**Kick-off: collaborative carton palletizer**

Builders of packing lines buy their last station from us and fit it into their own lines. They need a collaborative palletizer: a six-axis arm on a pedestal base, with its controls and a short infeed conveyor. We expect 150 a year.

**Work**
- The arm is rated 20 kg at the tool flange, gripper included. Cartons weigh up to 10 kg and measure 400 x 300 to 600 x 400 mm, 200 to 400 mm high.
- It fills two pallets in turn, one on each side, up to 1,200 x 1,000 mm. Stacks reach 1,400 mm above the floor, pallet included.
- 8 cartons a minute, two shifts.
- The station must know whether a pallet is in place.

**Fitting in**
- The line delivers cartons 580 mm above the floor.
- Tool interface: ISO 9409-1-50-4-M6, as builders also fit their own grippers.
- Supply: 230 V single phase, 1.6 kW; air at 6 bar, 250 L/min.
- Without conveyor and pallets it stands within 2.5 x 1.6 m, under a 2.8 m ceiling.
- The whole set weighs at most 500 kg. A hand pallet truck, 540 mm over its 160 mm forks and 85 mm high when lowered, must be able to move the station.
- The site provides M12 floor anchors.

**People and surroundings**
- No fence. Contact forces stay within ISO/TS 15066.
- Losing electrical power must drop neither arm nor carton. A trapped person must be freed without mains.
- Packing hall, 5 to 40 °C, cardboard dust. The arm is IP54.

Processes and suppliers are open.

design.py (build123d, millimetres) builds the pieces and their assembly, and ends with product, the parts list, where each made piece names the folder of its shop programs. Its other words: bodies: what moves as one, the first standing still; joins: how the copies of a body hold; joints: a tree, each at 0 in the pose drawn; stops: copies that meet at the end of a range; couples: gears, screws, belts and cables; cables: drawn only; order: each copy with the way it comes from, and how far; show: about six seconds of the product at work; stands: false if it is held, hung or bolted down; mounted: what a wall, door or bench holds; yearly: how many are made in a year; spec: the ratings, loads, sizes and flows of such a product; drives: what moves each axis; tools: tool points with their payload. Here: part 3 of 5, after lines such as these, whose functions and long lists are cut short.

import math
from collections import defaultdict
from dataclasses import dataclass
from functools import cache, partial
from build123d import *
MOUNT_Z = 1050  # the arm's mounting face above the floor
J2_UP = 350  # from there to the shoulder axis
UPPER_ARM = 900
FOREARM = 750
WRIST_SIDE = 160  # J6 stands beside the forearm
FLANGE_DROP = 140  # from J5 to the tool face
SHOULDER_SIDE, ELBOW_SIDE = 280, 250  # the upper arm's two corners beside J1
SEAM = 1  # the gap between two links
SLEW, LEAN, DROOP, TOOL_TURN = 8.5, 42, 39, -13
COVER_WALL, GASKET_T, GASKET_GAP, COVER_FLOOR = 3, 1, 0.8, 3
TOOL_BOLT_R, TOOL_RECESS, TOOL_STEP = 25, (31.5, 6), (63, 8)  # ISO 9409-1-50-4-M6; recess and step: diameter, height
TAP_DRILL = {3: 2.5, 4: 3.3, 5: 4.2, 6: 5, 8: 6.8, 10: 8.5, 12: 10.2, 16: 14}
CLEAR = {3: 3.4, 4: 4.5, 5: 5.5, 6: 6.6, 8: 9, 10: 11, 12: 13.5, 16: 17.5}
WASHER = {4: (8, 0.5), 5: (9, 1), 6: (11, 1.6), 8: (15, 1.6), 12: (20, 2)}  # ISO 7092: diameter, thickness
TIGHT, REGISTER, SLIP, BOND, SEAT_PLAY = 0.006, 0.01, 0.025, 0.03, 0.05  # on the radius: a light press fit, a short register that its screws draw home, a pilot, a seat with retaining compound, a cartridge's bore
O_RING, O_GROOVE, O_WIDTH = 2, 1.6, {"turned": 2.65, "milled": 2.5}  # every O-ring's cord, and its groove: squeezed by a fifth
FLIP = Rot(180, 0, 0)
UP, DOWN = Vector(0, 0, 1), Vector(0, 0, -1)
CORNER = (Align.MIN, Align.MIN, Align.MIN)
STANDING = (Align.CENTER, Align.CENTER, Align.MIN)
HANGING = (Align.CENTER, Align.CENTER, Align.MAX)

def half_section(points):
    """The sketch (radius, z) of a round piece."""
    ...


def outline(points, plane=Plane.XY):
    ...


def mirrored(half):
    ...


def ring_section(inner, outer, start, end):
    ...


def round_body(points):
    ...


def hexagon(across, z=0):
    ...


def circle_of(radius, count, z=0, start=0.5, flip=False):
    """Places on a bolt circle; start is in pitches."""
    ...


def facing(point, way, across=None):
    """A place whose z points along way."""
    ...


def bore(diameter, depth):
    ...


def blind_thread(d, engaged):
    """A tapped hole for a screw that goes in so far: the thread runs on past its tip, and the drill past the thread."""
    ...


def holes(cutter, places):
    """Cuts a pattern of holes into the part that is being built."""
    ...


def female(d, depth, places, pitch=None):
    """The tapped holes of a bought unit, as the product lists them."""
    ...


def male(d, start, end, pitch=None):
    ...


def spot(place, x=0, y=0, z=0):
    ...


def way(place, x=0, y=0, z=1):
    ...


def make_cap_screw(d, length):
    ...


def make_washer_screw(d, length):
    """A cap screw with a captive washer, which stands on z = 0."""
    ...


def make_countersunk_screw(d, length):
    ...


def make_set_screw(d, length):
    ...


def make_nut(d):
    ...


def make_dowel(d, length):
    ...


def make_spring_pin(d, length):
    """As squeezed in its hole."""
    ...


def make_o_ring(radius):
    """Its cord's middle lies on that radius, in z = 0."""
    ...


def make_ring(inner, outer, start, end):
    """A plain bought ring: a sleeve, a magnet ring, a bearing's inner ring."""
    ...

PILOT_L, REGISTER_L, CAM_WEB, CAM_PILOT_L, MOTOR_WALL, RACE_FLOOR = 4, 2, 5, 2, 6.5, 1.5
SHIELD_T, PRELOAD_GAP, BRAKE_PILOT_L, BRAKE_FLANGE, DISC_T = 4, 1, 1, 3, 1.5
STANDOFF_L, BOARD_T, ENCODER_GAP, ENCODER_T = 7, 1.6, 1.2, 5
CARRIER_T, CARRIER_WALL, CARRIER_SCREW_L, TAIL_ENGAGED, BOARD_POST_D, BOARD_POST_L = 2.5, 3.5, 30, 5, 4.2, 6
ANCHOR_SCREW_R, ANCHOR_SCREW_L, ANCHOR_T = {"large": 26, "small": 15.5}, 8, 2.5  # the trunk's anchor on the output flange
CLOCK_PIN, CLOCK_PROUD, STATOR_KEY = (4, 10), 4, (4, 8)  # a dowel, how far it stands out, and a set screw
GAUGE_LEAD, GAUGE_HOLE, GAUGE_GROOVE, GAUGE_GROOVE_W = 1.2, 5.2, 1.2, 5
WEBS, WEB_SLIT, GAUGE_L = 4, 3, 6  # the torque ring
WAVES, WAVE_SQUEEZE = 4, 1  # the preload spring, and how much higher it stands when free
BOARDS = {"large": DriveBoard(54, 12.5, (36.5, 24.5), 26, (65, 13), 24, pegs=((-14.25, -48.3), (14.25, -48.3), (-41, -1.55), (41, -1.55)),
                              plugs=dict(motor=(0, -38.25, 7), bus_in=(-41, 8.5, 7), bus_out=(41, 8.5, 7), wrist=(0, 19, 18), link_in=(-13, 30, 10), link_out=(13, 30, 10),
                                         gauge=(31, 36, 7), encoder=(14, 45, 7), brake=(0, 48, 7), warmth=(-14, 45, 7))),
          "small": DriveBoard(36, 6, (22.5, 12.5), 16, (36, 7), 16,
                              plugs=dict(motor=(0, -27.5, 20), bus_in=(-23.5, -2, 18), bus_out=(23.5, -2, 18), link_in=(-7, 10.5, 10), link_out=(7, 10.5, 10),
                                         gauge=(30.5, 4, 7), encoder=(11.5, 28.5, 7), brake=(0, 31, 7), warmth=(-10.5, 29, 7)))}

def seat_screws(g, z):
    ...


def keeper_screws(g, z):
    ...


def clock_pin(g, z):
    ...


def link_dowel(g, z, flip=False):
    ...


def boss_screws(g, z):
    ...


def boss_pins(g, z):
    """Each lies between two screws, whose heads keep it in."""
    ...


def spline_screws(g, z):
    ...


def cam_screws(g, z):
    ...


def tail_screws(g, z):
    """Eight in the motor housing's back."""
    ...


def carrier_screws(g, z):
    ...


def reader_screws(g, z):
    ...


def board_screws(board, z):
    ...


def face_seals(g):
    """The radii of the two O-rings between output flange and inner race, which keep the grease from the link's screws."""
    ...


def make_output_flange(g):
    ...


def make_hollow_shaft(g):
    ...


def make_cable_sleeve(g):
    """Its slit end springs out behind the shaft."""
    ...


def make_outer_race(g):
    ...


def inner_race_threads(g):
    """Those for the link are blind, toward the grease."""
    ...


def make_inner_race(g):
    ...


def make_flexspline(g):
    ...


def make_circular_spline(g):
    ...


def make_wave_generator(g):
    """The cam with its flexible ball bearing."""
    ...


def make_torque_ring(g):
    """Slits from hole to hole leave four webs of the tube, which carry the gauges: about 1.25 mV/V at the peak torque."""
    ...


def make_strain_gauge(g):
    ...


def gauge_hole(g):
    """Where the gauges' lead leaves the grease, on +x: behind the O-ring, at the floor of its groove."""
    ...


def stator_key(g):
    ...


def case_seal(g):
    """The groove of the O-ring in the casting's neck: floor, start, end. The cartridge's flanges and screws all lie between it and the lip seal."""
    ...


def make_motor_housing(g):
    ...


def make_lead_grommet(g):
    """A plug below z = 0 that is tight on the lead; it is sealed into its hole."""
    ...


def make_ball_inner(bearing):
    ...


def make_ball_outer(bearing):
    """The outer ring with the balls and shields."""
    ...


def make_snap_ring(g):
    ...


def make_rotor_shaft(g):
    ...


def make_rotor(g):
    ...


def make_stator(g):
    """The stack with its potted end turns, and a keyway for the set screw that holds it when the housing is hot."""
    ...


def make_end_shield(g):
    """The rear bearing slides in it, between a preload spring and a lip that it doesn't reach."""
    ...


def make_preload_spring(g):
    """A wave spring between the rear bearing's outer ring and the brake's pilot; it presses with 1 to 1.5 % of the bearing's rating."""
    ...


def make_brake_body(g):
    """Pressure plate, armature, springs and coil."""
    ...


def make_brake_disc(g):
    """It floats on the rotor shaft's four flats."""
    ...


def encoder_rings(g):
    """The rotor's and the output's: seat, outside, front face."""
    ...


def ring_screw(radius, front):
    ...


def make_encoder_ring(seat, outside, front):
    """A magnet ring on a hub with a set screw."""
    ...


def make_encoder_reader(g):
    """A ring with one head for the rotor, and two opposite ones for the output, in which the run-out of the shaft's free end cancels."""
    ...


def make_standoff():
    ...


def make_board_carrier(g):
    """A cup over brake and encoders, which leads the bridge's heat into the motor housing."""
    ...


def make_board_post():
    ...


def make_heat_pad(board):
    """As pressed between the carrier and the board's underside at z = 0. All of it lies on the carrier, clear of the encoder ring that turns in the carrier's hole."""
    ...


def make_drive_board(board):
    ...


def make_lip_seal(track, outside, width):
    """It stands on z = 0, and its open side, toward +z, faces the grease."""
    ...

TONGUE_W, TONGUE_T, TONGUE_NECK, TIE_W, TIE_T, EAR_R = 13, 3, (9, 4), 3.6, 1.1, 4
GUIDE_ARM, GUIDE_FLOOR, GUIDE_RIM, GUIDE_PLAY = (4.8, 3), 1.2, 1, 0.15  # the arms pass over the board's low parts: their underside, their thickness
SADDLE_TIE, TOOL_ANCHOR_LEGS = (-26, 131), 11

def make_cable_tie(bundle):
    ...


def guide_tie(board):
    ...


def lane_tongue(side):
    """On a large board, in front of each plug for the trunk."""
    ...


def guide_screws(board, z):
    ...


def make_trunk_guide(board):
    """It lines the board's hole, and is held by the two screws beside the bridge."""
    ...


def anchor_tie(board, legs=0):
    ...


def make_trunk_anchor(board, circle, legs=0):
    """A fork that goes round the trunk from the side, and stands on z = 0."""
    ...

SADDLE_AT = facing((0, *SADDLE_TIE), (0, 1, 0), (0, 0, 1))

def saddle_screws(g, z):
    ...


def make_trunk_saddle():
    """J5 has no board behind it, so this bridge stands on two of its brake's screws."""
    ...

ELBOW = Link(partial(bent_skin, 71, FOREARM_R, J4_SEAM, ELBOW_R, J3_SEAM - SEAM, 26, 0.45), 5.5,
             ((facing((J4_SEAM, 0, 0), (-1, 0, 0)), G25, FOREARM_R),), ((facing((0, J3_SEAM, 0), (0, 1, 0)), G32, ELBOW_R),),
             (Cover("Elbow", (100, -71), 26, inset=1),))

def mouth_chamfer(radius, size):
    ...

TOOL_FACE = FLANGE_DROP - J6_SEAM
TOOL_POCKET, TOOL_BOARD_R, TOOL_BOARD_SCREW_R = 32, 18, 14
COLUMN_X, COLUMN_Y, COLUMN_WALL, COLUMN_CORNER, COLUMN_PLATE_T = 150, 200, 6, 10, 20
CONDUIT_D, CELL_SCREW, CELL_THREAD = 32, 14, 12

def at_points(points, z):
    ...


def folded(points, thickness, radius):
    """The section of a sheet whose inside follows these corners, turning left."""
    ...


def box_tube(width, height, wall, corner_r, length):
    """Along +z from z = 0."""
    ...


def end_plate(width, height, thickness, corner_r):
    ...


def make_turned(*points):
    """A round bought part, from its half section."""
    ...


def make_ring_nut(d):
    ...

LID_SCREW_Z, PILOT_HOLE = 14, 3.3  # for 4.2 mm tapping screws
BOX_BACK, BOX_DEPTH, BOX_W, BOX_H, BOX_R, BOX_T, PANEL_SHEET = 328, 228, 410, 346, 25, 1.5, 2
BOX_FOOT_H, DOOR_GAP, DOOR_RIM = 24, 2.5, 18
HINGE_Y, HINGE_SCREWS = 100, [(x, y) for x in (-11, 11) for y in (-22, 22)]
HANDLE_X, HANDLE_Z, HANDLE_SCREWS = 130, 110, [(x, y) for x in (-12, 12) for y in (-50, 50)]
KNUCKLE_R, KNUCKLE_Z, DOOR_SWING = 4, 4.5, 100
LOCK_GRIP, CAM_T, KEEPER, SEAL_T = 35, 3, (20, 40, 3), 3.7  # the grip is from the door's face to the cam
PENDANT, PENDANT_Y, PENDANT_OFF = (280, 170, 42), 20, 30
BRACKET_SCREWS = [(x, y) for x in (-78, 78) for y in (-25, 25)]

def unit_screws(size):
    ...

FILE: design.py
@cache
def make_lock_insert():
    """The slotted spindle, with a square for the cam."""
    with BuildPart() as insert:
        revolve(half_section([(0, -LOCK_GRIP), (6.5, -LOCK_GRIP), (6.5, 1), (7.9, 1), (7.9, 4), (0, 4)]), Axis.Z)
        with Locations((0, 0, -LOCK_GRIP)):
            Box(8, 8, CAM_T - 0.2, align=HANGING)
        with Locations((0, 0, 4)):
            Box(2, 11, 2.5, align=HANGING, mode=Mode.SUBTRACT)
        holes(bore(5, 10), [CAM_THREAD])
    return insert.part


CAM_THREAD = Pos(0, 0, 0.2 - LOCK_GRIP - CAM_T) * FLIP

@cache
def make_lock_cam():
    """It points to +x, and its edges are ramps that draw the door onto its seal."""
    with BuildPart() as cam:
        extrude(outline([(-9, -CAM_T), (9, -CAM_T), (9, -1.2), (4.5, 0), (-4.5, 0), (-9, -1.2)], Plane.YZ.offset(-9)), 42, dir=(1, 0, 0))
        Box(8.1, 8.1, CAM_T, align=HANGING, mode=Mode.SUBTRACT)
    return cam.part


PENDANT_STUDS, STUD_D, STUD_HEAD, BRACKET_H = [(x, 10) for x in (-30, 30)], 6, 12, 80  # it hangs by two studs in open slots
PENDANT_LEAD = facing((-120, -PENDANT[1] / 2, 24), (0, -1, 0))


@cache
def make_pendant_bracket():
    """A hat section that stands on the door."""
    t, half, top = PANEL_SHEET, 58, PENDANT_OFF - PANEL_SHEET
    with BuildPart() as bracket:
        extrude(Plane.XZ * folded([(half, 12), (half, top), (-half, top), (-half, 12)], t, t), BRACKET_H / 2, both=True)
        for turn in (0, 180):
            extrude(Rot(0, 0, turn) * (Plane.XZ * folded([(half + t, 12), (half + t, t), (92, t)], t, t)), BRACKET_H / 2, both=True)
        holes(bore(CLEAR[4], t), at_points(BRACKET_SCREWS, t))
        slot = STUD_D / 2 + 0.3
        with BuildSketch(Plane.XY.offset(top)):
            for x, y in PENDANT_STUDS:
                with Locations((x, y + slot - STUD_D / 2)):
                    Circle(slot)
                Polygon(*[(x + a, b) for a, b in mirrored([(slot, y + slot - STUD_D / 2), (slot, BRACKET_H / 2 - 10), (slot + 6, BRACKET_H / 2)])], align=None)
        extrude(amount=t, mode=Mode.SUBTRACT)
    return bracket.part


@cache
def make_pendant():
    width, height, depth = PENDANT
    with BuildPart() as case:
        add(end_plate(width, height, depth, 14))
        chamfer(case.edges().group_by(Axis.Z)[0], 10)
        add(Pos(0, 0, depth - 1.5) * end_plate(width - 11.5, height - 11.5, 1.5, 9), mode=Mode.SUBTRACT)
        neck = PANEL_SHEET + 0.5
        stud = round_body([(0, 0), (STUD_D / 2, 0), (STUD_D / 2, -neck), (STUD_HEAD / 2, -neck, 0.5), (STUD_HEAD / 2, -neck - 3, 1), (0, -neck - 3)])
        add([at * stud for at in at_points(PENDANT_STUDS, 0)])
    return case.part


@cache
def make_pendant_top():
    """The dark strip on the pendant's upper edge, with the knob of its mode switch."""
    with BuildPart() as strip:
        add(end_plate(150, 22, 6, 8))
        with Locations((-45, 0)):
            Cylinder(9, 16, align=STANDING)
    return strip.part


@cache
def make_screen():
    return end_plate(PENDANT[0] - 14, PENDANT[1] - 14, 1.5, 8)


@cache
def make_control_unit(size):
    with BuildPart() as unit:
        Box(*size, align=STANDING)
        with Locations((0, -size[1] / 2, size[2])):
            Box(size[0] + 2, 30, 40, mode=Mode.SUBTRACT)
        holes(bore(4, 8), unit_screws(size))
    return unit.part


@cache
def make_hinge_leaf(side):
    """The box's leaf (side -1) has the outer knuckles; the door's has the middle one, with a lug that lands on the other leaf."""
    pin, knuckles = facing((0, 0, KNUCKLE_Z), (0, 1, 0)), [(0, 22)] if side > 0 else [(-22.1, 21.8), (22.1, 21.8)]
    with BuildPart() as leaf:
        with Locations((side * 11.25, 0)):
            add(end_plate(13.5, 66, 2, 2))
        for y, length in knuckles:
            with Locations((side * 3, y)):
                Box(6, length, 2, align=STANDING)
            with Locations(Pos(0, y) * pin):
                Cylinder(KNUCKLE_R, length)
        if side > 0:
            with Locations(Pos(0, 0, KNUCKLE_Z) * Rot(0, DOOR_SWING, 0) * Pos(-5, 0, 2 - KNUCKLE_Z)):
                Box(6, 22, 5, align=STANDING)
        with Locations(pin):
            Cylinder(2.05 if side > 0 else 2, 66, mode=Mode.SUBTRACT)
        holes(bore(CLEAR[4], 2), at_points([(x, y) for x, y in HINGE_SCREWS if x * side > 0], 2))
    return leaf.part


@cache
def make_handle_plate():
    with BuildPart() as plate:
        add(end_plate(40, 118, 2, 5))
        holes(bore(CLEAR[4], 2), at_points(HANDLE_SCREWS, 2))
        with Locations((0, -38, 2), (0, 38, 2)):
            Box(12, 8, 12, align=STANDING)
        with Locations(*[facing((0, y, 9), (1, 0, 0)) for y in (-38, 38)]):
            Cylinder(3, 38, align=STANDING)
    return plate.part


@cache
def make_handle_grip():
    with BuildPart() as grip:
        with Locations(facing((46, 0, 9), (0, 1, 0))):
            Cylinder(8.5, 100)
        holes(bore(6, 38), [facing((38, y, 9), (1, 0, 0)) for y in (-38, 38)])
    return grip.part


@cache
def make_tapping_screw():
    with BuildPart() as screw:
        revolve(half_section([(0, -9.5), (0.6, -9.5), (2.1, -7), (2.1, 0), (4, 0), (4, 3.1, 1.2), (0, 3.1)]), Axis.Z)
        with Locations((0, 0, 3.1)):
            Box(4.4, 0.9, 3, mode=Mode.SUBTRACT)
            Box(0.9, 4.4, 3, mode=Mode.SUBTRACT)
    return screw.part


BUFFER = ((3, 0), (18, 0, 2), (18, BOX_FOOT_H, 2), (3, BOX_FOOT_H), (3, BOX_FOOT_H - 10), (0, BOX_FOOT_H - 10), (0, 10), (3, 10))
HINGE_PIN = ((0, -66), (1.6, -66), (2, -65), (2, 0), (3.5, 0), (3.5, 2.5, 1), (0, 2.5))
CAM_LOCK = ((6.55, 0.1 - LOCK_GRIP), (9, 0.1 - LOCK_GRIP), (9, -12), (11, -12), (11, 0), (14, 0), (14, 4, 1.5), (8, 4), (8, 1), (6.55, 1))
GLAND = ((7.5, -10), (11, -10), (11, 0), (14, 0), (14, 5), (12, 5), (12, 22, 3), (7.5, 22))
INLET = ((0, -25), (10, -25), (10, -12), (11, -12), (11, 0), (15, 0), (15, 18, 1), (11, 18), (11, 4), (0, 4))
PENDANT_STOP = ((0, 0), (9, 0), (9, 12), (16, 12), (16, 30, 5), (0, 31))
PENDANT_BOOT = ((3.5, 0), (9, 0), (9, 12, 1), (7, 13), (5, 50), (3.5, 50))

# ================================================================ conveyor
# It is drawn about the point on the floor under its middle.
CONVEYOR_AT, CONVEYOR_L, CONVEYOR_W = (-1372, -70), 1000, 500
CHANNEL_TOP, CHANNEL_H, CHANNEL_FLANGE, CHANNEL_T = 575, 110, 40, 3
ROLLERS, ROLLER_PITCH, ROLLER_R, ROLLER_Z, AXLE_R, AXLE_HEX = 10, 100, 30, 553, 6, 11
ROLLER_X = [ROLLER_PITCH * (k - (ROLLERS - 1) / 2) for k in range(ROLLERS)]
GROOVES, GROOVE_R, BELT_R = (195, 222), 27, 2.5
LEG_X, LEG_Y, LEG, LEG_BOTTOM, LEG_PLATE, LEG_PLUG_T = 337, 272, 40, 100, (110, 46, 10), 20
LEG_L = CHANNEL_TOP - CHANNEL_H - LEG_PLATE[2] - LEG_BOTTOM - LEG_PLUG_T
LEG_SECTION, LEG_TIE_L = (LEG, LEG, 2, 4), 2 * LEG_Y - LEG
SKIRT_OUT, SKIRT_T, SKIRT_FOOT, SKIRT_SCREWS = 32, 2, 560, [(x, -20) for x in (-250, 250)]  # the cover in each channel
CHANNEL_HOLE, CHANNEL_GROMMET = (-415, -20), 11  # for the motor's cable
GUIDE_D, GUIDE_WALL, GUIDE_ROD_D = 20, 3, 12
LEG_BOLT, GUIDE_X, GUIDE_Y, GUIDE_Z, GUIDE_L = 40, 355, 180, 640, 930
GUIDE_POST_R, GUIDE_POST_H, GUIDE_ROD_L, CARTON_CELL_X = (15, 12.5, 10.5), 85, 135, 440  # the post: its foot, and both ends of its taper
END_BAR_H, END_BAR_TAB, END_BAR_Z, END_BAR_SCREWS = 36, 22, -26, (-9, 9)
END_BAR_X = CONVEYOR_L / 2 - 13  # of its screws


@cache
def make_channel():
    """Its web lies on y = 0, its flanges point to -y, its top is at z = 0."""
    t, out = CHANNEL_T, CONVEYOR_W / 2 - LEG_Y
    with BuildPart() as channel:
        extrude(Plane.YZ * folded([(-CHANNEL_FLANGE, t - CHANNEL_H), (-t, t - CHANNEL_H), (-t, -t), (-CHANNEL_FLANGE, -t)], t, t), CONVEYOR_L / 2, both=True)
        holes(Solid.extrude(hexagon(AXLE_HEX + 0.5), DOWN * t), [facing((x, 0, ROLLER_Z - CHANNEL_TOP), (0, 1, 0)) for x in ROLLER_X])
        holes(bore(CLEAR[4], t), at_points(SKIRT_SCREWS, t - CHANNEL_H))
        holes(bore(CLEAR[4], t), [facing((side * END_BAR_X, 0, END_BAR_Z + z), (0, 1, 0)) for side in (-1, 1) for z in END_BAR_SCREWS])
        holes(bore(CHANNEL_GROMMET, t), at_points([CHANNEL_HOLE], t - CHANNEL_H))
        holes(bore(CLEAR[8], t), [Pos(a * LEG_X + b * LEG_BOLT, out, t - CHANNEL_H) for a in (-1, 1) for b in (-1, 1)] + [Pos(a * GUIDE_X, out) for a in (-1, 1)])
        holes(bore(CLEAR[4], t), [Pos(a * CARTON_CELL_X + b * CELL_SCREW, out) for a in (-1, 1) for b in (-1, 1)])
    return channel.part


@cache
def make_side_cover():
    """In the frame of its channel: it stands on the lower flange, with a foot between the legs."""
    t, y, floor = SKIRT_T, SKIRT_T - SKIRT_OUT, CHANNEL_T - CHANNEL_H
    with BuildPart() as cover:
        extrude(Plane.YZ * folded([(y, -CHANNEL_T - 0.5), (y, floor + t), (-10, floor + t)], t, t), SKIRT_FOOT / 2, both=True)
        with Locations((0, y - t / 2, floor + 2 * t + 0.5)):
            Box(CONVEYOR_L, t, CHANNEL_H - 2 * CHANNEL_T - 2 * t - 1, align=STANDING)
        holes(bore(PILOT_HOLE, t), at_points(SKIRT_SCREWS, floor + t))
    return cover.part


@cache
def make_end_bar():
    """It closes the bed's end at +x, between the channels' webs."""
    t, x, y = SKIRT_T, CONVEYOR_L / 2 - SKIRT_T, CONVEYOR_W / 2 - SKIRT_T
    with BuildPart() as bar:
        extrude(folded([(x + t - END_BAR_TAB, -y), (x, -y), (x, y), (x + t - END_BAR_TAB, y)], t, t), END_BAR_H / 2, both=True)
        holes(bore(PILOT_HOLE, t), [facing((END_BAR_X, side * CONVEYOR_W / 2, z), (0, side, 0)) for side in (-1, 1) for z in END_BAR_SCREWS])
    return bar.part


@cache
def make_leg():
    return box_tube(*LEG_SECTION, LEG_L)


@cache
def make_leg_tie():
    return box_tube(*LEG_SECTION, LEG_TIE_L)


@cache
def make_leg_top():
    with BuildPart() as plate:
        add(end_plate(*LEG_PLATE, 4))
        holes(bore(8, LEG_PLATE[2]), at_points([(-LEG_BOLT, 0), (LEG_BOLT, 0)], LEG_PLATE[2]))
    return plate.part


@cache
def make_leg_plug():
    with BuildPart() as plate:
        add(end_plate(LEG, LEG, LEG_PLUG_T, 4))
        holes(bore(16, LEG_PLUG_T), [Pos(0, 0, LEG_PLUG_T)])
    return plate.part


FOOT_PAD = ((0, 0), (50, 0), (50, 14, 3), (18, 32), (0, 32))
FOOT_STEM = ((0, 32), (12, 32), (12, 42), (8, 42), (8, 150, 1), (0, 150))


@cache
def make_roller():
    """Along z, with two grooves for the belts."""
    end = CONVEYOR_W / 2 - 4
    with BuildPart() as roller:
        revolve(half_section([(AXLE_R + 2.05, -end), (ROLLER_R, -end, 1.5), (ROLLER_R, end, 1.5), (AXLE_R + 2.05, end), (AXLE_R + 2.05, end - 14), (ROLLER_R - 7, end - 14), (ROLLER_R - 7, 14 - end), (AXLE_R + 2.05, 14 - end)]), Axis.Z)
        for z in GROOVES:
            add(Pos(0, 0, z) * Solid.make_torus(GROOVE_R + 1.5, BELT_R + 1.5), mode=Mode.SUBTRACT)
    return roller.part


@cache
def make_axle(motor):
    """Its hexagon ends can't turn in the channels; the motor's go on as threads."""
    half, r = CONVEYOR_W / 2, AXLE_R + 2
    can = [(r, -230), (21, -230), (21, 20), (r, 20)] if motor else []
    with BuildPart() as axle:
        revolve(half_section([(0, -half), (r + 3, -half), (r + 3, 3.8 - half), (r, 3.8 - half), *can, (r, half - 3.8), (r + 3, half - 3.8), (r + 3, half), (0, half)]), Axis.Z)
        for side in (-1, 1):
            extrude(hexagon(AXLE_HEX, side * half), CHANNEL_T - 0.4 if motor else 10, dir=UP * side)
            if motor:
                with Locations((0, 0, side * (half + 7))):
                    Cylinder(5, 14)
    return axle.part


@cache
def make_round_belt():
    with BuildPart() as belt:
        with BuildSketch(mode=Mode.PRIVATE) as loop:
            SlotCenterToCenter(ROLLER_PITCH, 2 * GROOVE_R)
        with BuildSketch(Plane.YZ):
            with Locations((GROOVE_R, 0)):
                Circle(BELT_R)
        sweep(path=loop.sketch.face().outer_wire())
    return belt.part


GUIDE_POST = [(0, 0), (GUIDE_POST_R[0], 0, 0.5), (GUIDE_POST_R[0], 5), (GUIDE_POST_R[1], 8), (GUIDE_POST_R[2], GUIDE_POST_H, 3), (0, GUIDE_POST_H)]


@cache
def make_guide_post():
    with BuildPart() as post:
        revolve(half_section(GUIDE_POST), Axis.Z)
        holes(blind_thread(8, 13), [FLIP])
        holes(bore(8, GUIDE_POST_H - GUIDE_Z + CHANNEL_TOP), [Pos(0, 0, GUIDE_POST_H)])
        holes(bore(GUIDE_ROD_D + 0.2, 30), [facing((0, 15, GUIDE_Z - CHANNEL_TOP), (0, 1, 0))])
    return post.part


WING_SCREW_L = 20


@cache
def make_wing_screw():
    with BuildPart() as screw:
        revolve(half_section([(0, -WING_SCREW_L), (4, -WING_SCREW_L, 0.8), (4, 0), (8, 0), (6, 10), (0, 10)]), Axis.Z)
        extrude(outline(mirrored([(6, 1), (19.5, 11, 3), (16, 20, 3), (4, 9)]), Plane.YZ), 1.5, both=True)
    return screw.part


@cache
def make_guide_rod():
    with BuildPart() as rod:
        Cylinder(GUIDE_ROD_D / 2, GUIDE_ROD_L, align=STANDING)
    return rod.part


@cache
def make_guide_rail():
    with BuildPart() as rail:
        revolve(ring_section(GUIDE_D / 2 - GUIDE_WALL, GUIDE_D / 2, -GUIDE_L / 2, GUIDE_L / 2), Axis.Z)
        holes(bore(GUIDE_ROD_D + 0.1, GUIDE_D / 2), [facing((GUIDE_D / 2, 0, side * GUIDE_X), (1, 0, 0)) for side in (-1, 1)])
    return rail.part


def ribbed_peg(bore_r, length):
    """The outline of a soft peg below z = 0, whose three ribs are squeezed in a bore."""
    core, rib, pitch = bore_r - 0.3, bore_r + 0.25, length / 4
    return [(0, -length), (core, -length)] + [p for k in (3, 2, 1) for p in ((core, -k * pitch - 1.2), (rib, -k * pitch - 0.6), (rib, 0.6 - k * pitch), (core, 0.6 - k * pitch))] + [(core, 0)]


RAIL_END = (*ribbed_peg(GUIDE_D / 2 - GUIDE_WALL, 16), (16, 0, 2), (16, 22), (10, 28), (10, 52, 3), (0, 52))

# ================================================================ gripper
# It is drawn from the tool face, with z up and the bars along x.
ADAPTER, ADAPTER_T, ADAPTER_SPIGOT, ADAPTER_BOLT_Y = 130, 15, 4, 52
RAIL, RAIL_X, RAIL_L, SLOT_LIP = 40, 45, 252, 4.3
BAR_W, BAR_H, CAP_T, FOAM_T, BAR_WALL = 130, 50, 15, 20, 2.5
BAR_L, BAR_Y, BAR_TOP = 358, 65.5, -ADAPTER_T - RAIL
BAR_RIB_Y, EJECTOR_R, EJECTOR_Z, SUCTION_X = 30, 9.25, -17, -130
BAR_PORTS, PORT_THREAD, PORT_WALL = [(y, z) for y in (-52, 52) for z in (-7, -43)], 13, 6.5  # a screw in each corner of a cap
BAR_SLOT_Z, BAR_LINE_Z, CAP_NOTCH, CAP_STOP_D = -11.5, -33, (6, 4), 7.5
SPARE_PORTS = [(y, -27) for y in (-28, 28)]  # for a gauge or blow-off air; plugged
SUCKERS = [(30 * (i - 5.5), 28 * (k - 1.5)) for i in range(12) for k in range(4)]
RESTRICTOR, FOAM_HOLE = 0.8, 20  # a hole that no carton covers lets in 5 L/min; all of them hold 750 N at -250 mbar
# The extruded bore is reamed in two steps, each with a lead-in, so that the inner O-ring passes the suction port untouched: radius, depth, the ring's place
EJECTOR_L, EJECTOR_SEATS = 138, ((10, 62, 10), (9.5, 84, 74))
NOSE_R, NOSE_L, NOSE_RING = 6, 4.9, -2.5  # the ejector's inlet seals in the cap, so the gasket sees only vacuum
BRACKET_HOLE, BRACKET_T, SENSE_Y, RAIL_BORE = 27, 5, 40, 6.8


@cache
def make_adapter():
    with BuildPart() as plate:
        add(Pos(0, 0, -ADAPTER_T) * end_plate(ADAPTER, ADAPTER, ADAPTER_T, 5))
        Cylinder(TOOL_RECESS[0] / 2 - SLIP, ADAPTER_SPIGOT, align=STANDING)
        holes(bore(CLEAR[6], ADAPTER_T), circle_of(TOOL_BOLT_R, 4))
        holes(bore(11, ADAPTER_T - 6), circle_of(TOOL_BOLT_R, 4, -ADAPTER_T, flip=True))
        holes(bore(6.02, 7), [Pos(TOOL_BOLT_R, 0)])
        holes(bore(CLEAR[8], ADAPTER_T), at_points([(a * RAIL_X, b * ADAPTER_BOLT_Y) for a in (-1, 1) for b in (-1, 1)], 0))
    return plate.part


def rail_outline():
    """A 40 x 40 slot profile with 8 mm slots."""
    h, lip = RAIL / 2, RAIL / 2 - SLOT_LIP
    side = [(h, 1.5 - h), (h, -4.1), (lip, -4.1), (lip, -10), (12.5, -10), (7.5, -5), (7.5, 5), (12.5, 10), (lip, 10), (lip, 4.1), (h, 4.1), (h, h - 1.5)]
    return [p for c, s in ((1, 0), (0, 1), (-1, 0), (0, -1)) for p in ((x * c - y * s, x * s + y * c) for x, y in side)]


@cache
def make_cross_rail():
    with BuildPart() as rail:
        extrude(outline(rail_outline()), RAIL_L / 2, both=True)
        Cylinder(RAIL_BORE / 2, RAIL_L, mode=Mode.SUBTRACT)
        with GridLocations(30, 30, 2, 2):
            Box(5.5, 5.5, RAIL_L, mode=Mode.SUBTRACT)
    return rail.part


@cache
def make_rail_cap():
    with BuildPart() as cap:
        add(end_plate(RAIL, RAIL, 4, 2))
        revolve(half_section([*ribbed_peg(RAIL_BORE / 2, 12), (0, 0)]), Axis.Z)
    return cap.part


@cache
def make_slot_nut():
    """z = 0 is the rail's face; the slot runs along y."""
    with BuildPart() as nut:
        extrude(outline([(-3.9, -2.5), (3.9, -2.5), (3.9, -SLOT_LIP), (7, -SLOT_LIP), (7, -10, 1.5), (-7, -10, 1.5), (-7, -SLOT_LIP), (-3.9, -SLOT_LIP)], Plane.XZ), 10, both=True)
        holes(bore(8, 12), [Pos()])
    return nut.part


@cache
def make_corner_bracket():
    """Its back lies on x = 0, its sole on z = 0."""
    with BuildPart() as bracket:
        extrude(outline([(0, 0), (38, 0), (38, BRACKET_T), (BRACKET_T, 38), (0, 38)], Plane.XZ), 14, both=True)
        with Locations((BRACKET_T, -11, BRACKET_T)):
            Box(40, 22, 40, align=CORNER, mode=Mode.SUBTRACT)
        holes(bore(CLEAR[6], BRACKET_T), [Pos(BRACKET_HOLE, 0, BRACKET_T)])
        holes(bore(CLEAR[8], BRACKET_T), [facing((BRACKET_T, 0, RAIL / 2), (1, 0, 0))])
    return bracket.part


def bar_outline():
    """(y, z), with a slot and a fine groove along each side."""
    w, slot, line = BAR_W / 2, BAR_SLOT_Z, BAR_LINE_Z
    return mirrored([(w, -BAR_H), (w, line - 0.8), (w - 0.5, line), (w, line + 0.8), (w, slot - 3.5), (w - 2, slot - 3.5), (w - 2, slot - 5.5), (w - 6, slot - 5.5),
                     (w - 6, slot + 5.5), (w - 2, slot + 5.5), (w - 2, slot + 3.5), (w, slot + 3.5), (w, 0)])


def bar_chamber():
    w, t, rib, tube = BAR_W / 2, BAR_WALL, BAR_RIB_Y, EJECTOR_SEATS[0][0] + BAR_WALL
    (y, high), (_, low) = BAR_PORTS[-2:]
    block, over, under = y - PORT_WALL, low + PORT_WALL, high - PORT_WALL
    return mirrored([(block, t - BAR_H), (block, over), (w - t, over), (w - t, -20), (w - 9, -20), (w - 9, under), (block, under), (block, -t), (rib + 5, -t), (rib + 5, -14), (rib - 5, -14), (rib - 5, -t),
                     (tube, -t), (tube, EJECTOR_Z - 5), (5, EJECTOR_Z - tube)])


def bar_face(port):
    """The bar's section in the YZ plane."""
    rings = [Wire.make_circle(r, Plane((0, y, z), z_dir=(1, 0, 0))) for r, y, z in [(EJECTOR_R, 0, EJECTOR_Z)] + [(port / 2, y, z) for y, z in BAR_PORTS]]
    return Face(outline(bar_outline(), Plane.YZ).outer_wire(), [outline(bar_chamber(), Plane.YZ).outer_wire(), *rings])


BAR_BRACKETS = [(a * (RAIL_X + RAIL / 2 + BRACKET_HOLE), b * BAR_RIB_Y) for a in (-1, 1) for b in (-1, 1)]


SUCTION_DEPTH = 32
AIR_GALLERY, SENSE_GALLERY = (0, EJECTOR_Z, 2 * NOSE_R, CAP_T - 3), (SENSE_Y, -22, 4.2, 9)  # from the ports to the chambers: x, y, diameter, depth


EJECTOR_RINGS = [(NOSE_R, NOSE_RING), *((r, z) for r, _, z in EJECTOR_SEATS)]
EJECTOR_MOUTH = facing((-BAR_L / 2, 0, EJECTOR_Z), (1, 0, 0))


@cache
def make_gripper_bar():
    (wide, step_at, _), (narrow, end, _) = EJECTOR_SEATS
    with BuildPart() as bar:
        extrude(bar_face(TAP_DRILL[5]), BAR_L / 2, both=True)
        holes(round_body([(0, 0), (wide + 0.8, 0), (wide, 0.8), (wide, step_at), (narrow, step_at + wide - narrow), (narrow, end), (0, end)]), [EJECTOR_MOUTH])
        holes(bore(5, PORT_THREAD), [facing((side * BAR_L / 2, y, z), (side, 0, 0)) for y, z in BAR_PORTS for side in (-1, 1)])
        holes(blind_thread(6, 7), at_points(BAR_BRACKETS, 0))
        holes(round_body([(0, 0), (5, 0), (5, -12), (4.25, -12), (4.25, -SUCTION_DEPTH), (0, -SUCTION_DEPTH)]), [Pos(SUCTION_X, 0)])
        holes(bore(RESTRICTOR, BAR_WALL), [Pos(x, y, -BAR_H) * FLIP for x, y in SUCKERS])
    return bar.part


@cache
def make_cap_gasket():
    with BuildPart() as gasket:
        extrude(Plane.YZ.to_local_coords(bar_face(CAP_STOP_D + 0.5)), GASKET_T, dir=DOWN)
    return gasket.part


@cache
def make_end_cap():
    """x across the bar, y up from its top, z outward. A stop round each screw lands on the bar, so the gasket is squeezed by a fifth all over."""
    x, y, size, depth = AIR_GALLERY
    with BuildPart() as cap:
        with Locations((0, -BAR_H / 2)):
            add(end_plate(BAR_W, BAR_H, CAP_T, 2))
        with Locations(*BAR_PORTS):
            Cylinder(CAP_STOP_D / 2, GASKET_GAP, align=HANGING)
        with BuildSketch():
            with Locations((-BAR_W / 2, BAR_SLOT_Z), (BAR_W / 2, BAR_SLOT_Z)):
                SlotOverall(2 * CAP_NOTCH[1], CAP_NOTCH[0])
        extrude(amount=CAP_T, mode=Mode.SUBTRACT)
        holes(bore(CLEAR[5], CAP_T + GASKET_GAP), at_points(BAR_PORTS, CAP_T))
        holes(bore(9.5, 5.5), at_points(BAR_PORTS, CAP_T))
        holes(bore(size, depth), [Pos(x, y) * FLIP])
        holes(mouth_chamfer(NOSE_R, 0.5), [Pos(x, y)])
        holes(round_body([(0, 0), (5, 0), (5, -9), (4.25, -9), (4.25, y), (0, y)]), [facing((0, 0, CAP_T / 2), (0, 1, 0))])
    return cap.part


@cache
def make_inlet_cap():
    x, y, size, depth = SENSE_GALLERY
    with BuildPart() as cap:
        add(make_end_cap())
        holes(bore(size, depth), [Pos(x, y) * FLIP])
        holes(round_body([(0, 0), (2.5, 0), (2.5, -7), (2.1, -7), (2.1, y - 3), (0, y - 3)]), [facing((x, 0, CAP_T / 2), (0, 1, 0))])
        holes(bore(12, CAP_T), at_points(SPARE_PORTS, CAP_T))
    return cap.part


@cache
def make_foam():
    with BuildPart() as foam:
        add(end_plate(BAR_L + 2 * (CAP_T + GASKET_GAP), BAR_W, FOAM_T, 3))
        holes(bore(FOAM_HOLE, FOAM_T), at_points(SUCKERS, FOAM_T))
    return foam.part


@cache
def make_ejector():
    """From the bar's end at z = 0, with its air inlet in the cap; it sucks through its waist."""
    waist, tail = BAR_L / 2 + SUCTION_X, EJECTOR_R - 0.4
    (wide, *_), (narrow, end, _) = EJECTOR_SEATS
    with BuildPart() as ejector:
        revolve(half_section([(3, -NOSE_L), (NOSE_R - 0.1, -NOSE_L, 0.3), (NOSE_R - 0.1, 0), (wide - 0.1, 0), (wide - 0.1, waist - 14), (7, waist - 12), (7, waist + 12), (narrow - 0.1, waist + 14), (narrow - 0.1, end - 4), (tail, end - 3), (tail, EJECTOR_L, 1),
                              (5.5, EJECTOR_L), (4, waist - 10), (1, 20), (1, 12), (3, 6)]), Axis.Z)
        for r, z in EJECTOR_RINGS:
            revolve(ring_section(r - 0.8 * O_RING, r, z - 0.7 * O_RING, z + 0.7 * O_RING), Axis.Z, mode=Mode.SUBTRACT)
        holes(bore(8, 20), [facing((10, 0, waist), (1, 0, 0))])
    return ejector.part


@cache
def make_ejector_ring(seat):
    with BuildPart() as ring:
        Torus(seat - 0.4 * O_RING, O_RING / 2)
    return ring.part


@cache
def make_slot_cover():
    """Its two barbed legs snap into the slot on the bar's +y side."""
    w = BAR_W / 2
    half = [(3.5, w), (3.5, w - 2), (4, w - 2), (3.3, w - 4), (2.7, w - 4), (2.7, w - 0.8)]
    with BuildPart() as strip:
        extrude(outline([(y, across + BAR_SLOT_Z) for across, y in mirrored(half)], Plane.YZ), BAR_L / 2, both=True)
    return strip.part


def make_silencer():
    """It fills the bore behind the ejector, and carries its thrust to the far cap."""
    return make_ring(5.5, EJECTOR_R - 0.25, EJECTOR_L, BAR_L + GASKET_GAP)


AIR_FITTING = ((3, -6), (5, -6), (5, 0), (7, 0), (7, 18, 1), (4, 18), (4, 6), (3, 6))
SENSE_FITTING = ((1, -4), (2.5, -4), (2.5, 0), (5, 0), (5, 14, 1), (2, 14), (2, 5), (1, 5))

# ================================================================ conduit straps
STRAP_W, STRAP_T, BAND_W, BAND_T, HOLDER_OFF, FORK_BRANCH = 26, 4, 8, 0.6, 68, 30


def add_conduit_holder(surface):
    """A saddle on +x with a swivel, and a clip whose bore runs along z; two screws close it."""
    with Locations((surface + STRAP_T + BAND_T + 0.5, 0, 0)):
        Box(12, 36, STRAP_W - 4, align=(Align.MIN, Align.CENTER, Align.CENTER))
    with Locations(facing((surface + STRAP_T + 12, 0, 0), (1, 0, 0))):
        Cylinder(13, 9, align=STANDING)
        Cylinder(9, HOLDER_OFF - CONDUIT_D / 2 - STRAP_T - 15, align=STANDING)
    with Locations(*[facing((surface + HOLDER_OFF + 6, side * (CONDUIT_D / 2 + 11), 0), (1, 0, 0)) for side in (-1, 1)]):
        Cylinder(3.5, 4, align=STANDING)
    with Locations(*[(surface + 1.5, 0, side * (STRAP_W / 2 - 3.5)) for side in (-1, 1)]):
        Box(8, 20, 7, align=(Align.MIN, Align.CENTER, Align.CENTER))
    with Locations((surface + HOLDER_OFF, 0, 0)):
        Cylinder(CONDUIT_D / 2 + 7, 34)
        Box(12, CONDUIT_D + 32, 22)
        Cylinder(CONDUIT_D / 2 + 1.5, 34, mode=Mode.SUBTRACT)


@dataclass(frozen=True)
class Strap:
    radius: float
    taper: float  # of the link under it, along z
    drift: float = 0  # how far the link's axis leans toward +y
    bolt: float = 180  # where the T-bolt lies, from the holder


@cache
def make_strap(strap):
    r, half = strap.radius, STRAP_W / 2
    with BuildPart() as liner:
        Cylinder(r + STRAP_T, STRAP_W)
        add_conduit_holder(r)
        loft([Face(Wire.make_circle(r + strap.taper * z - 0.15, Plane((0, strap.drift * z, z)))) for z in (-half - 5, half + 5)], mode=Mode.SUBTRACT)
    return liner.part


def make_band(strap):
    return make_ring(strap.radius + STRAP_T, strap.radius + STRAP_T + BAND_T, -BAND_W / 2, BAND_W / 2)


@cache
def make_band_bolt(strap):
    """The T-bolt that draws a band tight, on +x."""
    band = strap.radius + STRAP_T + BAND_T
    with BuildPart() as bolt:
        with Locations(*[Rot(0, 0, side * 11) * Pos(band - 1, 0, 0) for side in (-1, 1)]):
            Box(15, 8, BAND_W, align=(Align.MIN, Align.CENTER, Align.CENTER))
        with Locations(facing((band + 8, 8, 0), (0, 1, 0))):
            Cylinder(3, 70)
        Cylinder(band, BAND_W, mode=Mode.SUBTRACT)
    return bolt.part


@cache
def make_column_strap():
    with BuildPart() as liner:
        add(Pos(0, 0, -STRAP_W / 2) * box_tube(COLUMN_X + 2 * STRAP_T, COLUMN_Y + 2 * STRAP_T, STRAP_T + 0.15, COLUMN_CORNER + STRAP_T, STRAP_W))
        add_conduit_holder(COLUMN_X / 2)
        with Locations((COLUMN_X / 2 + STRAP_T, -50, 0)):
            Box(5, 22, STRAP_W + 8, align=(Align.MIN, Align.CENTER, Align.CENTER))  # the buckle
    return liner.part


@cache
def make_tube_fork():
    """Its stem points to -z, its two branches lean apart along x."""
    with BuildPart() as fork:
        Cylinder(9, 24, align=HANGING)
        Sphere(9)
        with Locations(Rot(0, 35, 0), Rot(0, -35, 0)):
            Cylinder(7.5, FORK_BRANCH, align=STANDING)
    return fork.part


# ================================================================ where everything stands
PIECES, MAKERS, PLACES = {}, {}, defaultdict(list)
BODIES = {name: [] for name in ("base", "shoulder", "upper arm", "elbow", "forearm", "wrist", "flange")}
JOINS, JOINTS, STOPS, COUPLES, DRIVES, CABLES, FLOWS = [], [], [], [], [], [], []
SILVER, WHITE, BOX_GREY, FRAME_GREY = "#c9ccd1 paint", "#e6e6e2 paint", "#b4b6bc paint", "#c4c8c6 paint"
BLACK, STEEL, BRIGHT = "black plastic", "steel", "stainless steel"


def made(name, maker, material, finish, **more):
    MAKERS[name] = maker
    PIECES[name] = {"folder": name.lower().replace(" ", "_"), "material": material, "finish": finish, **more}
    return name


def bought(name, maker, what, finish=None, material=None, grams=None, **more):
    MAKERS[name] = maker
    PIECES[name] = {"bought": what, **{k: v for k, v in dict(finish=finish, material=material, grams=grams).items() if v}, **more}
    return name


def cap_screw(d, length):
    return bought(f"Screw M{d}x{length}", partial(make_cap_screw, d, length), f"ISO4762 M{d}x{length}")


def washer_screw(d, length):
    t = WASHER[d][1]
    return bought(f"Washer screw M{d}x{length}", partial(make_washer_screw, d, length), f"socket cap screw M{d} x {length}, class 10.9, with a captive hardened washer", "zinc steel", "bolt steel 23MnB4", threads=male(d, 0, t - length))


def countersunk(d, length):
    return bought(f"Countersunk screw M{d}x{length}", partial(make_countersunk_screw, d, length), f"ISO10642 M{d}x{length}")


def set_screw(d, length):
    return bought(f"Set screw M{d}x{length}", partial(make_set_screw, d, length), f"ISO4026 M{d}x{length}")


def nut(d):
    return bought(f"Nut M{d}", partial(make_nut, d), f"ISO4032 M{d}")


def dowel(d, length):
    return bought(f"Dowel {d}x{length}", partial(make_dowel, d, length), f"ISO2338 {d}x{length}")


def spring_pin(d, length):
    return bought(f"Spring pin {d}x{length}", partial(make_spring_pin, d, length), f"slotted spring pin ISO 8752 {d} x {length}", "blackened steel", "spring steel")


def o_ring(radius, stretch=0):
    inside = 2 * round(radius * (1 - stretch) - O_RING / 2)
    return bought(f"O-ring {inside}x{O_RING}", partial(make_o_ring, radius), f"O-ring {inside} x {O_RING}, NBR 70", "black rubber", "rubber NBR")


def ring_nut(d):
    return bought(f"Lock nut M{d}", partial(make_ring_nut, d), f"panel lock nut M{d} x 1.5", STEEL, "brass C360", 8, threads=female(d, 5, [Pos(0, 0, 5)], 1.5))


def turned(name, points, what, finish, material, grams, **more):
    return bought(name, partial(make_turned, *points), what, finish, material, grams, **more)


def put(name, body, *places):
    """Sets copies of a piece on a body, and gives their names."""
    first = len(PLACES[name])
    PLACES[name] += places
    names = [f"{name}-{first + k + 1}" for k in range(len(places))]
    BODIES.setdefault(body, []).extend(names)
    return names


def place_of(copy):
    name, _, number = copy.rpartition("-")
    return PLACES[name][int(number) - 1]


def copies(name):
    shape = MAKERS[name]()
    return [at * shape for at in PLACES[name]]


def join(kind, firsts, seconds):
    JOINS.extend([a, b, kind] for a in firsts for b in seconds)


def step(names, source=None, travel=100, **more):
    return [{"put": names, **({"from": list(source), "travel": travel} if source else {}), **more}]


def each(names, travel, sense=1):
    """Each copy comes in along its own z; those that come the same way share a step."""
    ways = defaultdict(list)
    for name in names:
        ways[tuple(round(v, 5) + 0.0 for v in way(place_of(name), z=sense))].append(name)
    return [s for source, same in ways.items() for s in step(same, source, travel)]


def singly(names, travel):
    return [s for name in names for s in each([name], travel)]


def group(name, steps, source=None, travel=100, **more):
    return [{"group": name, "steps": steps}] + step(["@" + name], source, travel, **more)


def smooth(points):
    """A way through these points: body, point and direction."""
    legs = [Vector(), *((b - a).normalized() if a != b else Vector() for (_, a), (_, b) in zip(points, points[1:])), Vector()]
    return [(body, p, before + after) for (body, p), before, after in zip(points, legs, legs[1:])]


def rounded(points, radius):
    """The same, with each corner turned into an arc of that radius, or the widest that its legs allow."""
    legs, plain = [b - a for (_, a), (_, b) in zip(points, points[1:])], smooth(points)
    turns = [0, *(a.get_angle(b) for a, b in zip(legs, legs[1:])), 0]
    cuts = [radius * math.tan(math.radians(turn) / 2) for turn in turns]
    shares = [min(1, (leg.length - 0.2) / (a + b + 0.01)) for leg, a, b in zip(legs, cuts, cuts[1:])]
    out = plain[:1]
    for k, (body, corner) in enumerate(points[1:-1], 1):
        if turns[k] < 5:
            out.append(plain[k])
            continue
        cut, before, after, count = cuts[k] * min(shares[k - 1:k + 1]), legs[k - 1].normalized(), legs[k].normalized(), math.ceil(turns[k] / 25)
        arc = Edge.make_tangent_arc(corner - before * cut, before, corner + after * cut)
        out += [(body, arc @ (i / count), arc % (i / count)) for i in range((arc @ 0 - out[-1][1]).length < 2, count + 1)]
    return out + plain[-1:]


def cable(d, finish, *stops, bend=0):
    """stops: a body, a place, and points in that place's frame. With bend, these are corners that it rounds to so many diameters."""
    points = [(body, Vector(spot(at, *p))) for body, at, *some in stops for p in some]
    through = rounded(points, bend * d) if bend else smooth(points)
    CABLES.append({"d": d, "finish": finish, "through": [[body, [round(v, 2) for v in p], [round(v, 3) for v in w.normalized()]] for body, p, w in through]})


# ---------------------------------------------------------------- the links in the pose
def link_frame(origin, long_leg, short_leg):
    return MOUNT * Rot(0, 0, SLEW) * Plane(origin, x_dir=long_leg, z_dir=long_leg.cross(short_leg)).location


WORLD, MOUNT, ACROSS = Pos(), Pos(0, 0, MOUNT_Z), Vector(0, 1, 0)

RISE = Vector(-math.sin(math.radians(LEAN)), 0, math.cos(math.radians(LEAN)))
FALL = Vector(-math.cos(math.radians(DROOP)), 0, -math.sin(math.radians(DROOP)))
J2_POINT = Vector(0, 0, J2_UP)
J3_POINT = J2_POINT + RISE * UPPER_ARM
J5_POINT = J3_POINT + FALL * FOREARM
AT_SHOULDER = link_frame(J2_POINT, DOWN, -ACROSS)
AT_UPPER = link_frame(J2_POINT - ACROSS * SHOULDER_SIDE, RISE, ACROSS)
AT_ELBOW = link_frame(J3_POINT, FALL, -ACROSS)
AT_BEND = link_frame(J5_POINT, -FALL, ACROSS)
AT_HEAD = link_frame(J5_POINT + ACROSS * WRIST_SIDE, DOWN, -ACROSS)
AT_TUBE = AT_ELBOW * ELBOW.seats[0][0] * FLIP
AT_GRIPPER = Pos(spot(AT_HEAD, FLANGE_DROP)) * Rot(0, 0, SLEW + TOOL_TURN)
AT_FLANGE = AT_GRIPPER * Pos(0, 0, TOOL_FACE) * FLIP


def printed(name, maker, body, at):
    return put(made(name, maker, "PA12", "white plastic"), body, at)


def tie_down(bundle, body, at, holder):
    tie = put(bought(f"{bundle} tie", partial(make_cable_tie, bundle), f"cable tie {TIE_W} x 100, heat stabilised", BLACK, "PA6", flexible=True), body, at)
    join("tie", tie, holder)
    return step(tie, in_place="tied")


def lane_tie(axis):
    """The power lies on the outside."""
    side = LANES[axis]
    return BOARD_AT[axis] * lane_tongue(side) * (FLIP if side < 0 else WORLD)


def mount_board(axis, body, holder):
    """A drive board at its place, on four posts in its holder."""
    g, at = GEARS[axis], BOARD_AT[axis]
    on = lambda name, *places: put(name, body, *(at * p for p in places))
    post = bought("Board post", make_board_post, "self-clinching standoff M3 x 6", "zinc steel", "free-cutting steel 11SMnPb30", threads=female(3, BOARD_POST_L, [Pos(0, 0, BOARD_POST_L)]))
    posts = on(post, *board_screws(g.board, -BOARD_POST_L))
    length, width = BOARDS[g.board].bridge
    pad = on(bought(f"Heat pad {g.board}", partial(make_heat_pad, g.board), f"die-cut self-adhesive insulating gap pad {length} x {width} x 4, 6 W/mK", "#8fa0b4 rubber", "silicone"), WORLD)
    board = on(made(f"Drive board {g.board}", partial(make_drive_board, g.board), "FR4", "green plastic"), WORLD)
    guide = printed(f"Trunk guide {g.board}", partial(make_trunk_guide, g.board), body, at)
    screws, longer = on(cap_screw(3, 6), *(p for p in board_screws(g.board, BOARD_T) if p.position.Y > 0)), on(cap_screw(3, 8), *guide_screws(g.board, BOARD_T + GUIDE_FLOOR))
    join("press", posts, holder)
    join("glue", pad, holder)
    ties = tie_down(BUNDLE[axis], body, at * guide_tie(g.board), guide) + (tie_down("Trunk", body, lane_tie(axis), guide) if axis in LANES else [])
    return step(posts, way(at, z=-1), 10), step(pad, way(at), 20) + step(board, way(at), 20) + step(screws, way(at), 20), step(guide, way(at), 80) + step(longer, way(at), 80) + ties


def anchor_trunk(axis, body):
    """On the output flange; J6's stands on the tool board, so that its lead is plugged and tied with the tool flange in hand."""
    board, at = GEARS[axis].board, ANCHOR_AT[axis]
    name, circle, legs, length = ("Tool lead anchor", TOOL_BOARD_SCREW_R, TOOL_ANCHOR_LEGS, 20) if axis == "J6" else (f"Trunk anchor {board}", ANCHOR_SCREW_R[board], 0, ANCHOR_SCREW_L)
    anchor = printed(name, partial(make_trunk_anchor, board, circle, legs), body, at)
    screws = put(cap_screw(3, length), body, *(at * p for p in circle_of(circle, 2, legs + ANCHOR_T)))
    return step(anchor, way(at), 40) + step(screws, way(at), 40) + tie_down(BUNDLE[axis], body, output_tie(axis), anchor)


def output_tie(axis):
    return ANCHOR_AT[axis] * anchor_tie(GEARS[axis].board, TOOL_ANCHOR_LEGS * (axis == "J6")) * FLIP


def cartridge(axis, housing, output, link, limits, sense=1):
    """One joint: its cartridge lies in the link of the body housing, and drives the body output."""
    g, seat, flange = GEARS[axis], SEATS[axis], OUTPUTS[axis]
    n, rotor = g.size, f"{axis} rotor"
    front, back = way(seat, z=-1), way(seat)
    gear, race = f"strain wave gear set size {n}, {g.ratio}:1", f"crossed roller bearing {2 * g.shaft_seat:g} x {2 * g.seat:g} x {g.race_w} with mounting holes"
    motor = f"frameless servo motor {2 * g.motor[1]} mm with thermistor, 48 V {g.motor[3]} W, {g.motor_torque[0]} Nm continuous, {g.motor_torque[1]} Nm peak"
    brake = f"spring-applied disc brake {g.brake[1]} Nm with a floating disc, 48 V 7 W"
    encoder = f"dual absolute magnetic encoder, 20 bit, bore {2 * g.shaft - 1:g} mm, 3.3 V"
    fixed = lambda name, *places: put(name, housing, *(seat * p for p in places or [WORLD]))
    driven = lambda name, *places: put(name, output, *(flange * p for p in places or [WORLD]))
    spinning = lambda name, *places: put(name, rotor, *(seat * p for p in places or [WORLD]))

    def ball(bearing, z):
        what = f"ball bearing {bearing[0]}-2Z, {2 * bearing[1]:g} x {2 * bearing[2]:g} x {bearing[3]}"
        return (spinning(bought(f"Bearing {bearing[0]} inner", partial(make_ball_inner, bearing), what, STEEL, "bearing steel 100Cr6"), Pos(0, 0, z))
                + fixed(bought(f"Bearing {bearing[0]} outer", partial(make_ball_outer, bearing), what, STEEL, "bearing steel 100Cr6"), Pos(0, 0, z)))

    def lip_seal(name, track, outside, width, rubber):
        return bought(f"{name} {n}", partial(make_lip_seal, track, outside, width), f"radial shaft seal {2 * track:g} x {int(2 * outside)} x {width}, {rubber}", "black rubber", f"rubber {rubber}")

    def encoder_ring(name, on):
        grip, outside, z = encoder_rings(g)[name]
        ring = bought(f"{name} encoder ring {n}", partial(make_encoder_ring, grip, outside, z), encoder, "blackened steel", "stainless steel 430", threads=female(3, outside - grip, [ring_screw(outside, z)]))
        return step(on(ring), back, 20) + each(on(set_screw(3, 5), ring_screw(grip + 5, z)), 12)

    outer = fixed(bought(f"Outer race {n}", partial(make_outer_race, g), race, STEEL, "bearing steel 100Cr6", g.grams["outer"]))
    inner = driven(bought(f"Inner race {n}", partial(make_inner_race, g), race, STEEL, "bearing steel 100Cr6", g.grams["inner"], threads=inner_race_threads(g)))
    out = driven(made(f"Output flange {n}", partial(make_output_flange, g), "aluminium 7075-T6", "aluminium"))
    shaft = driven(made(f"Hollow shaft {n}", partial(make_hollow_shaft, g), "steel C45", STEEL))
    sleeve = driven(bought(f"Cable sleeve {n}", partial(make_cable_sleeve, g), f"snap-in cable sleeve {2 * g.shaft_bore:g} x 0.5", "white plastic", "acetal (POM)"))
    cup = driven(bought(f"Flexspline {n}", partial(make_flexspline, g), gear, STEEL, "alloy steel 42CrMo4", g.grams["flex"]))
    cup_screws = driven(cap_screw(*g.boss_ring[1:3]), *boss_screws(g, g.boss_back))
    cup_pins = driven(spring_pin(*g.boss_pin[1:]), *boss_pins(g, g.boss_back - g.boss_pin[2]))
    face_rings = [ring for r in face_seals(g) for ring in driven(o_ring(r), Pos(0, 0, g.race_front - O_GROOVE / 2))]
    sensor = fixed(made(f"Torque ring {n}", partial(make_torque_ring, g), "alloy steel 42CrMo4", STEEL))
    # Four rosettes a quarter turn apart make one bridge, in which the gear's ripple of twice a turn cancels.
    gauges = fixed(bought(f"Strain gauge {n}", partial(make_strain_gauge, g), "strain gauge shear rosette 350 ohm, 3.3 V, under an oil-proof coat", "#c88a2a plastic", "PC"), *circle_of(0, WEBS, start=0))
    spline = fixed(bought(f"Circular spline {n}", partial(make_circular_spline, g), gear, "blackened steel", "ductile iron", g.grams["spline"]))
    spline_bolts = fixed(cap_screw(*g.spline_ring[1:]), *spline_screws(g, g.cup_end - g.spline_ring[1] - 0.5))
    case = fixed(made(f"Motor housing {n}", partial(make_motor_housing, g), "aluminium 6061-T6", "aluminium"))
    bush = fixed(bought(f"Lead grommet {n}", partial(make_lead_grommet, g), f"wire seal for a {GAUGE_HOLE} mm hole and a {GAUGE_LEAD} mm lead", "black rubber", "rubber NBR"), gauge_hole(g))
    case_ring = fixed(o_ring(g.neck - O_GROOVE / 2, stretch=0.02), Pos(0, 0, sum(case_seal(g)[1:]) / 2))
    clock = fixed(dowel(*CLOCK_PIN), clock_pin(g, g.shoulder + CLOCK_PROUD - CLOCK_PIN[1]))
    large, rear = ball(g.large, g.ball_front), ball(g.rear, g.rear_front)
    snap = fixed(bought(f"Snap ring {n}", partial(make_snap_ring, g), f"circlip, snap ring SB {2 * g.large[2]:g} for bores", "blackened steel", "spring steel", flexible=True))
    spindle = spinning(made(f"Rotor shaft {n}", partial(make_rotor_shaft, g), "steel C45", STEEL))
    gear_seal = fixed(lip_seal("Gear seal", *g.gear_seal, "FKM"), Pos(0, 0, g.web + g.gear_seal[2]) * FLIP)
    shaft_seal = spinning(lip_seal("Shaft seal", *g.shaft_seal, "FKM"), Pos(0, 0, g.pocket_end) * FLIP)
    cam = spinning(bought(f"Wave generator {n}", partial(make_wave_generator, g), gear, STEEL, "bearing steel 100Cr6", g.grams["cam"]))
    cam_bolts = spinning(cap_screw(*g.cam_ring[1:]), *cam_screws(g, g.cup_end - CAM_WEB))
    magnets = spinning(bought(f"Rotor {n}", partial(make_rotor, g), motor, "blackened steel", "steel C45", g.grams["rotor"]))
    stator = fixed(bought(f"Stator {n}", partial(make_stator, g), motor, "copper", "steel DC01", g.grams["stator"]))
    key = fixed(set_screw(*STATOR_KEY), stator_key(g))
    shield = fixed(made(f"End shield {n}", partial(make_end_shield, g), "aluminium 6061-T6", "aluminium"))
    waves = f"wave spring for a {2 * g.rear[2]:g} mm ball bearing, {WAVES} waves, {g.spring[0]} x {g.spring[1]}, {PRELOAD_GAP + WAVE_SQUEEZE} high when free, {g.spring[2]} N at {PRELOAD_GAP}"
    spring = fixed(bought(f"Preload spring {n}", partial(make_preload_spring, g), waves, "blackened steel", "spring steel", flexible=True))
    coil = fixed(bought(f"Brake body {n}", partial(make_brake_body, g), brake, "zinc steel", "steel C45", g.grams["brake"], threads=female(3, 6, reader_screws(g, g.brake_back))))
    disc = spinning(bought(f"Brake disc {n}", partial(make_brake_disc, g), brake, "blackened steel", "steel C45", g.grams["disc"]))
    taken = [at.position for at in (saddle_screws if axis in REMOTE_BOARDS else carrier_screws)(g, g.shield_back + BRAKE_FLANGE)]
    brake_bolts = fixed(cap_screw(3, 12), *(at for at in tail_screws(g, g.shield_back + BRAKE_FLANGE) if at.position not in taken))
    reader = fixed(bought(f"Encoder reader {n}", partial(make_encoder_reader, g), encoder, "#1c3f8f plastic", "FR4"))
    standoff = bought("Standoff", make_standoff, "hexagon standoff M3 x 7, male and female", "brass", "brass C360", 1, threads=male(3, 0, -5) + female(3, 5.5, [Pos(0, 0, STANDOFF_L)]))
    posts, reader_bolts = fixed(standoff, *reader_screws(g, g.brake_back)), fixed(cap_screw(3, 6), *reader_screws(g, g.reader + BOARD_T))
    keepers = fixed(cap_screw(g.seat_ring[1], g.seat_ring[3]), *keeper_screws(g, g.race_front))
    seat_bolts = fixed(cap_screw(*g.seat_ring[1:3]), *seat_screws(g, g.race_front))
    seal = fixed(lip_seal("Lip seal", g.flange, g.seat + SEAT_PLAY, g.seal_w, "NBR"), Pos(0, 0, 0.5))
    pin = driven(dowel(*g.dowel), *link_dowel(g, -SEAM - g.dowel[0]))

    for a, b in ((shaft + cup_pins, inner), (shaft + pin, out), (large[1:] + stator + gear_seal + clock, case), (large[:1] + rear[:1] + shaft_seal, spindle), (seal, link)):
        join("press", a, b)
    for a, b in ((magnets, spindle), (gauges, sensor), (bush, case)):
        join("glue", a, b)  # retaining compound, cement for the gauges, and sealant round the grommet
    join("snap", snap, case)
    join("snap", sleeve, shaft)

    # The housing is warmed to 110 C for the stator, and the bare flange to 120 C for the chilled hollow shaft: both drop in without force.
    drive = (step(case) + step(large, back, 80) + step(snap, back, 80) + step(stator, back, 90) + each(key, 20) + step(clock, back, 20) + step(spindle, front, 160) + step(gear_seal, front, 80) + step(shaft_seal, front, 100)
             + step(cam, front, 80) + step(cam_bolts, front, 80) + each(bush, 30) + step(magnets, back, 90) + step(shield, back, 60) + step(rear, back, 50) + step(spring, back, 50)
             + step(coil + disc, back, 50) + step(brake_bolts, back, 40) + encoder_ring("Motor", spinning) + step(posts, back, 20) + step(reader, back, 20) + step(reader_bolts, back, 20))
    steps = (step(outer + inner) + group(f"{axis} output", step(out) + step(shaft, front, 220) + step(sleeve, front, 220) + step(face_rings, back, 220), front, 220)
             + step(cup, back, 190) + step(cup_pins, back, 190) + step(cup_screws, back, 190) + step(sensor, back, 190)
             + [s for gauge in gauges for s in step([gauge], way(place_of(gauge), 1, 0, 0), 50)] + step(spline, back, 150) + step(spline_bolts, back, 150)
             + group(f"{axis} motor", drive, back, 190) + step(case_ring, back, 190) + step(keepers, front, 70) + encoder_ring("Output", driven))
    seated = []
    if axis in REMOTE_BOARDS:
        saddle = printed("Trunk saddle", make_trunk_saddle, housing, seat)
        steps += step(saddle, back, 50) + step(fixed(cap_screw(3, CARRIER_SCREW_L), *saddle_screws(g, g.ledge)), back, 50) + tie_down(BUNDLE[axis], housing, seat * SADDLE_AT, saddle)
    else:
        carrier = fixed(made(f"Board carrier {n}", partial(make_board_carrier, g), "aluminium 6061-T6", "aluminium"))
        clinch, fit, guide = mount_board(axis, housing, carrier)
        steps += group(f"{axis} carrier", step(carrier) + clinch, back, 50) + step(fixed(cap_screw(3, CARRIER_SCREW_L), *carrier_screws(g, g.ledge)), back, 50) + fit
        (seated if axis in LANES else steps).extend(guide)  # the upper arm's guides go in under its covers, with the trunk

    # Where the cartridge lies in the moving link, its output stands still.
    parent, child = (output, housing) if axis in ("J1", "J2") else (housing, output)
    direction, ratio = way(seat, z=sense), g.ratio if child == housing else -g.ratio
    JOINTS.append({"name": axis, "type": "hinge", "on": parent, "moves": child, "at": spot(seat, z=g.race_front + g.race_w / 2), "axis": direction, "range": limits})
    JOINTS.append({"name": rotor, "type": "hinge", "on": housing, "moves": rotor, "at": spot(seat, z=g.ball_front), "axis": direction})
    COUPLES.append({"follows": rotor, "drive": axis, "ratio": ratio, "between": cam + cup, "unit": True})
    DRIVES.append({"joint": axis, "by": stator + magnets, "rated": g.torque[0], "peak": g.torque[1], "speed": g.speed, "brake": True})
    lay_leads(axis, g, housing)
    return group(f"{axis} cartridge", steps, front, g.board_front + 30) + step(seat_bolts, front, 80) + step(seal, front, 20) + step(pin, front, 20) + seated + (anchor_trunk(axis, output) if axis != "J6" else [])
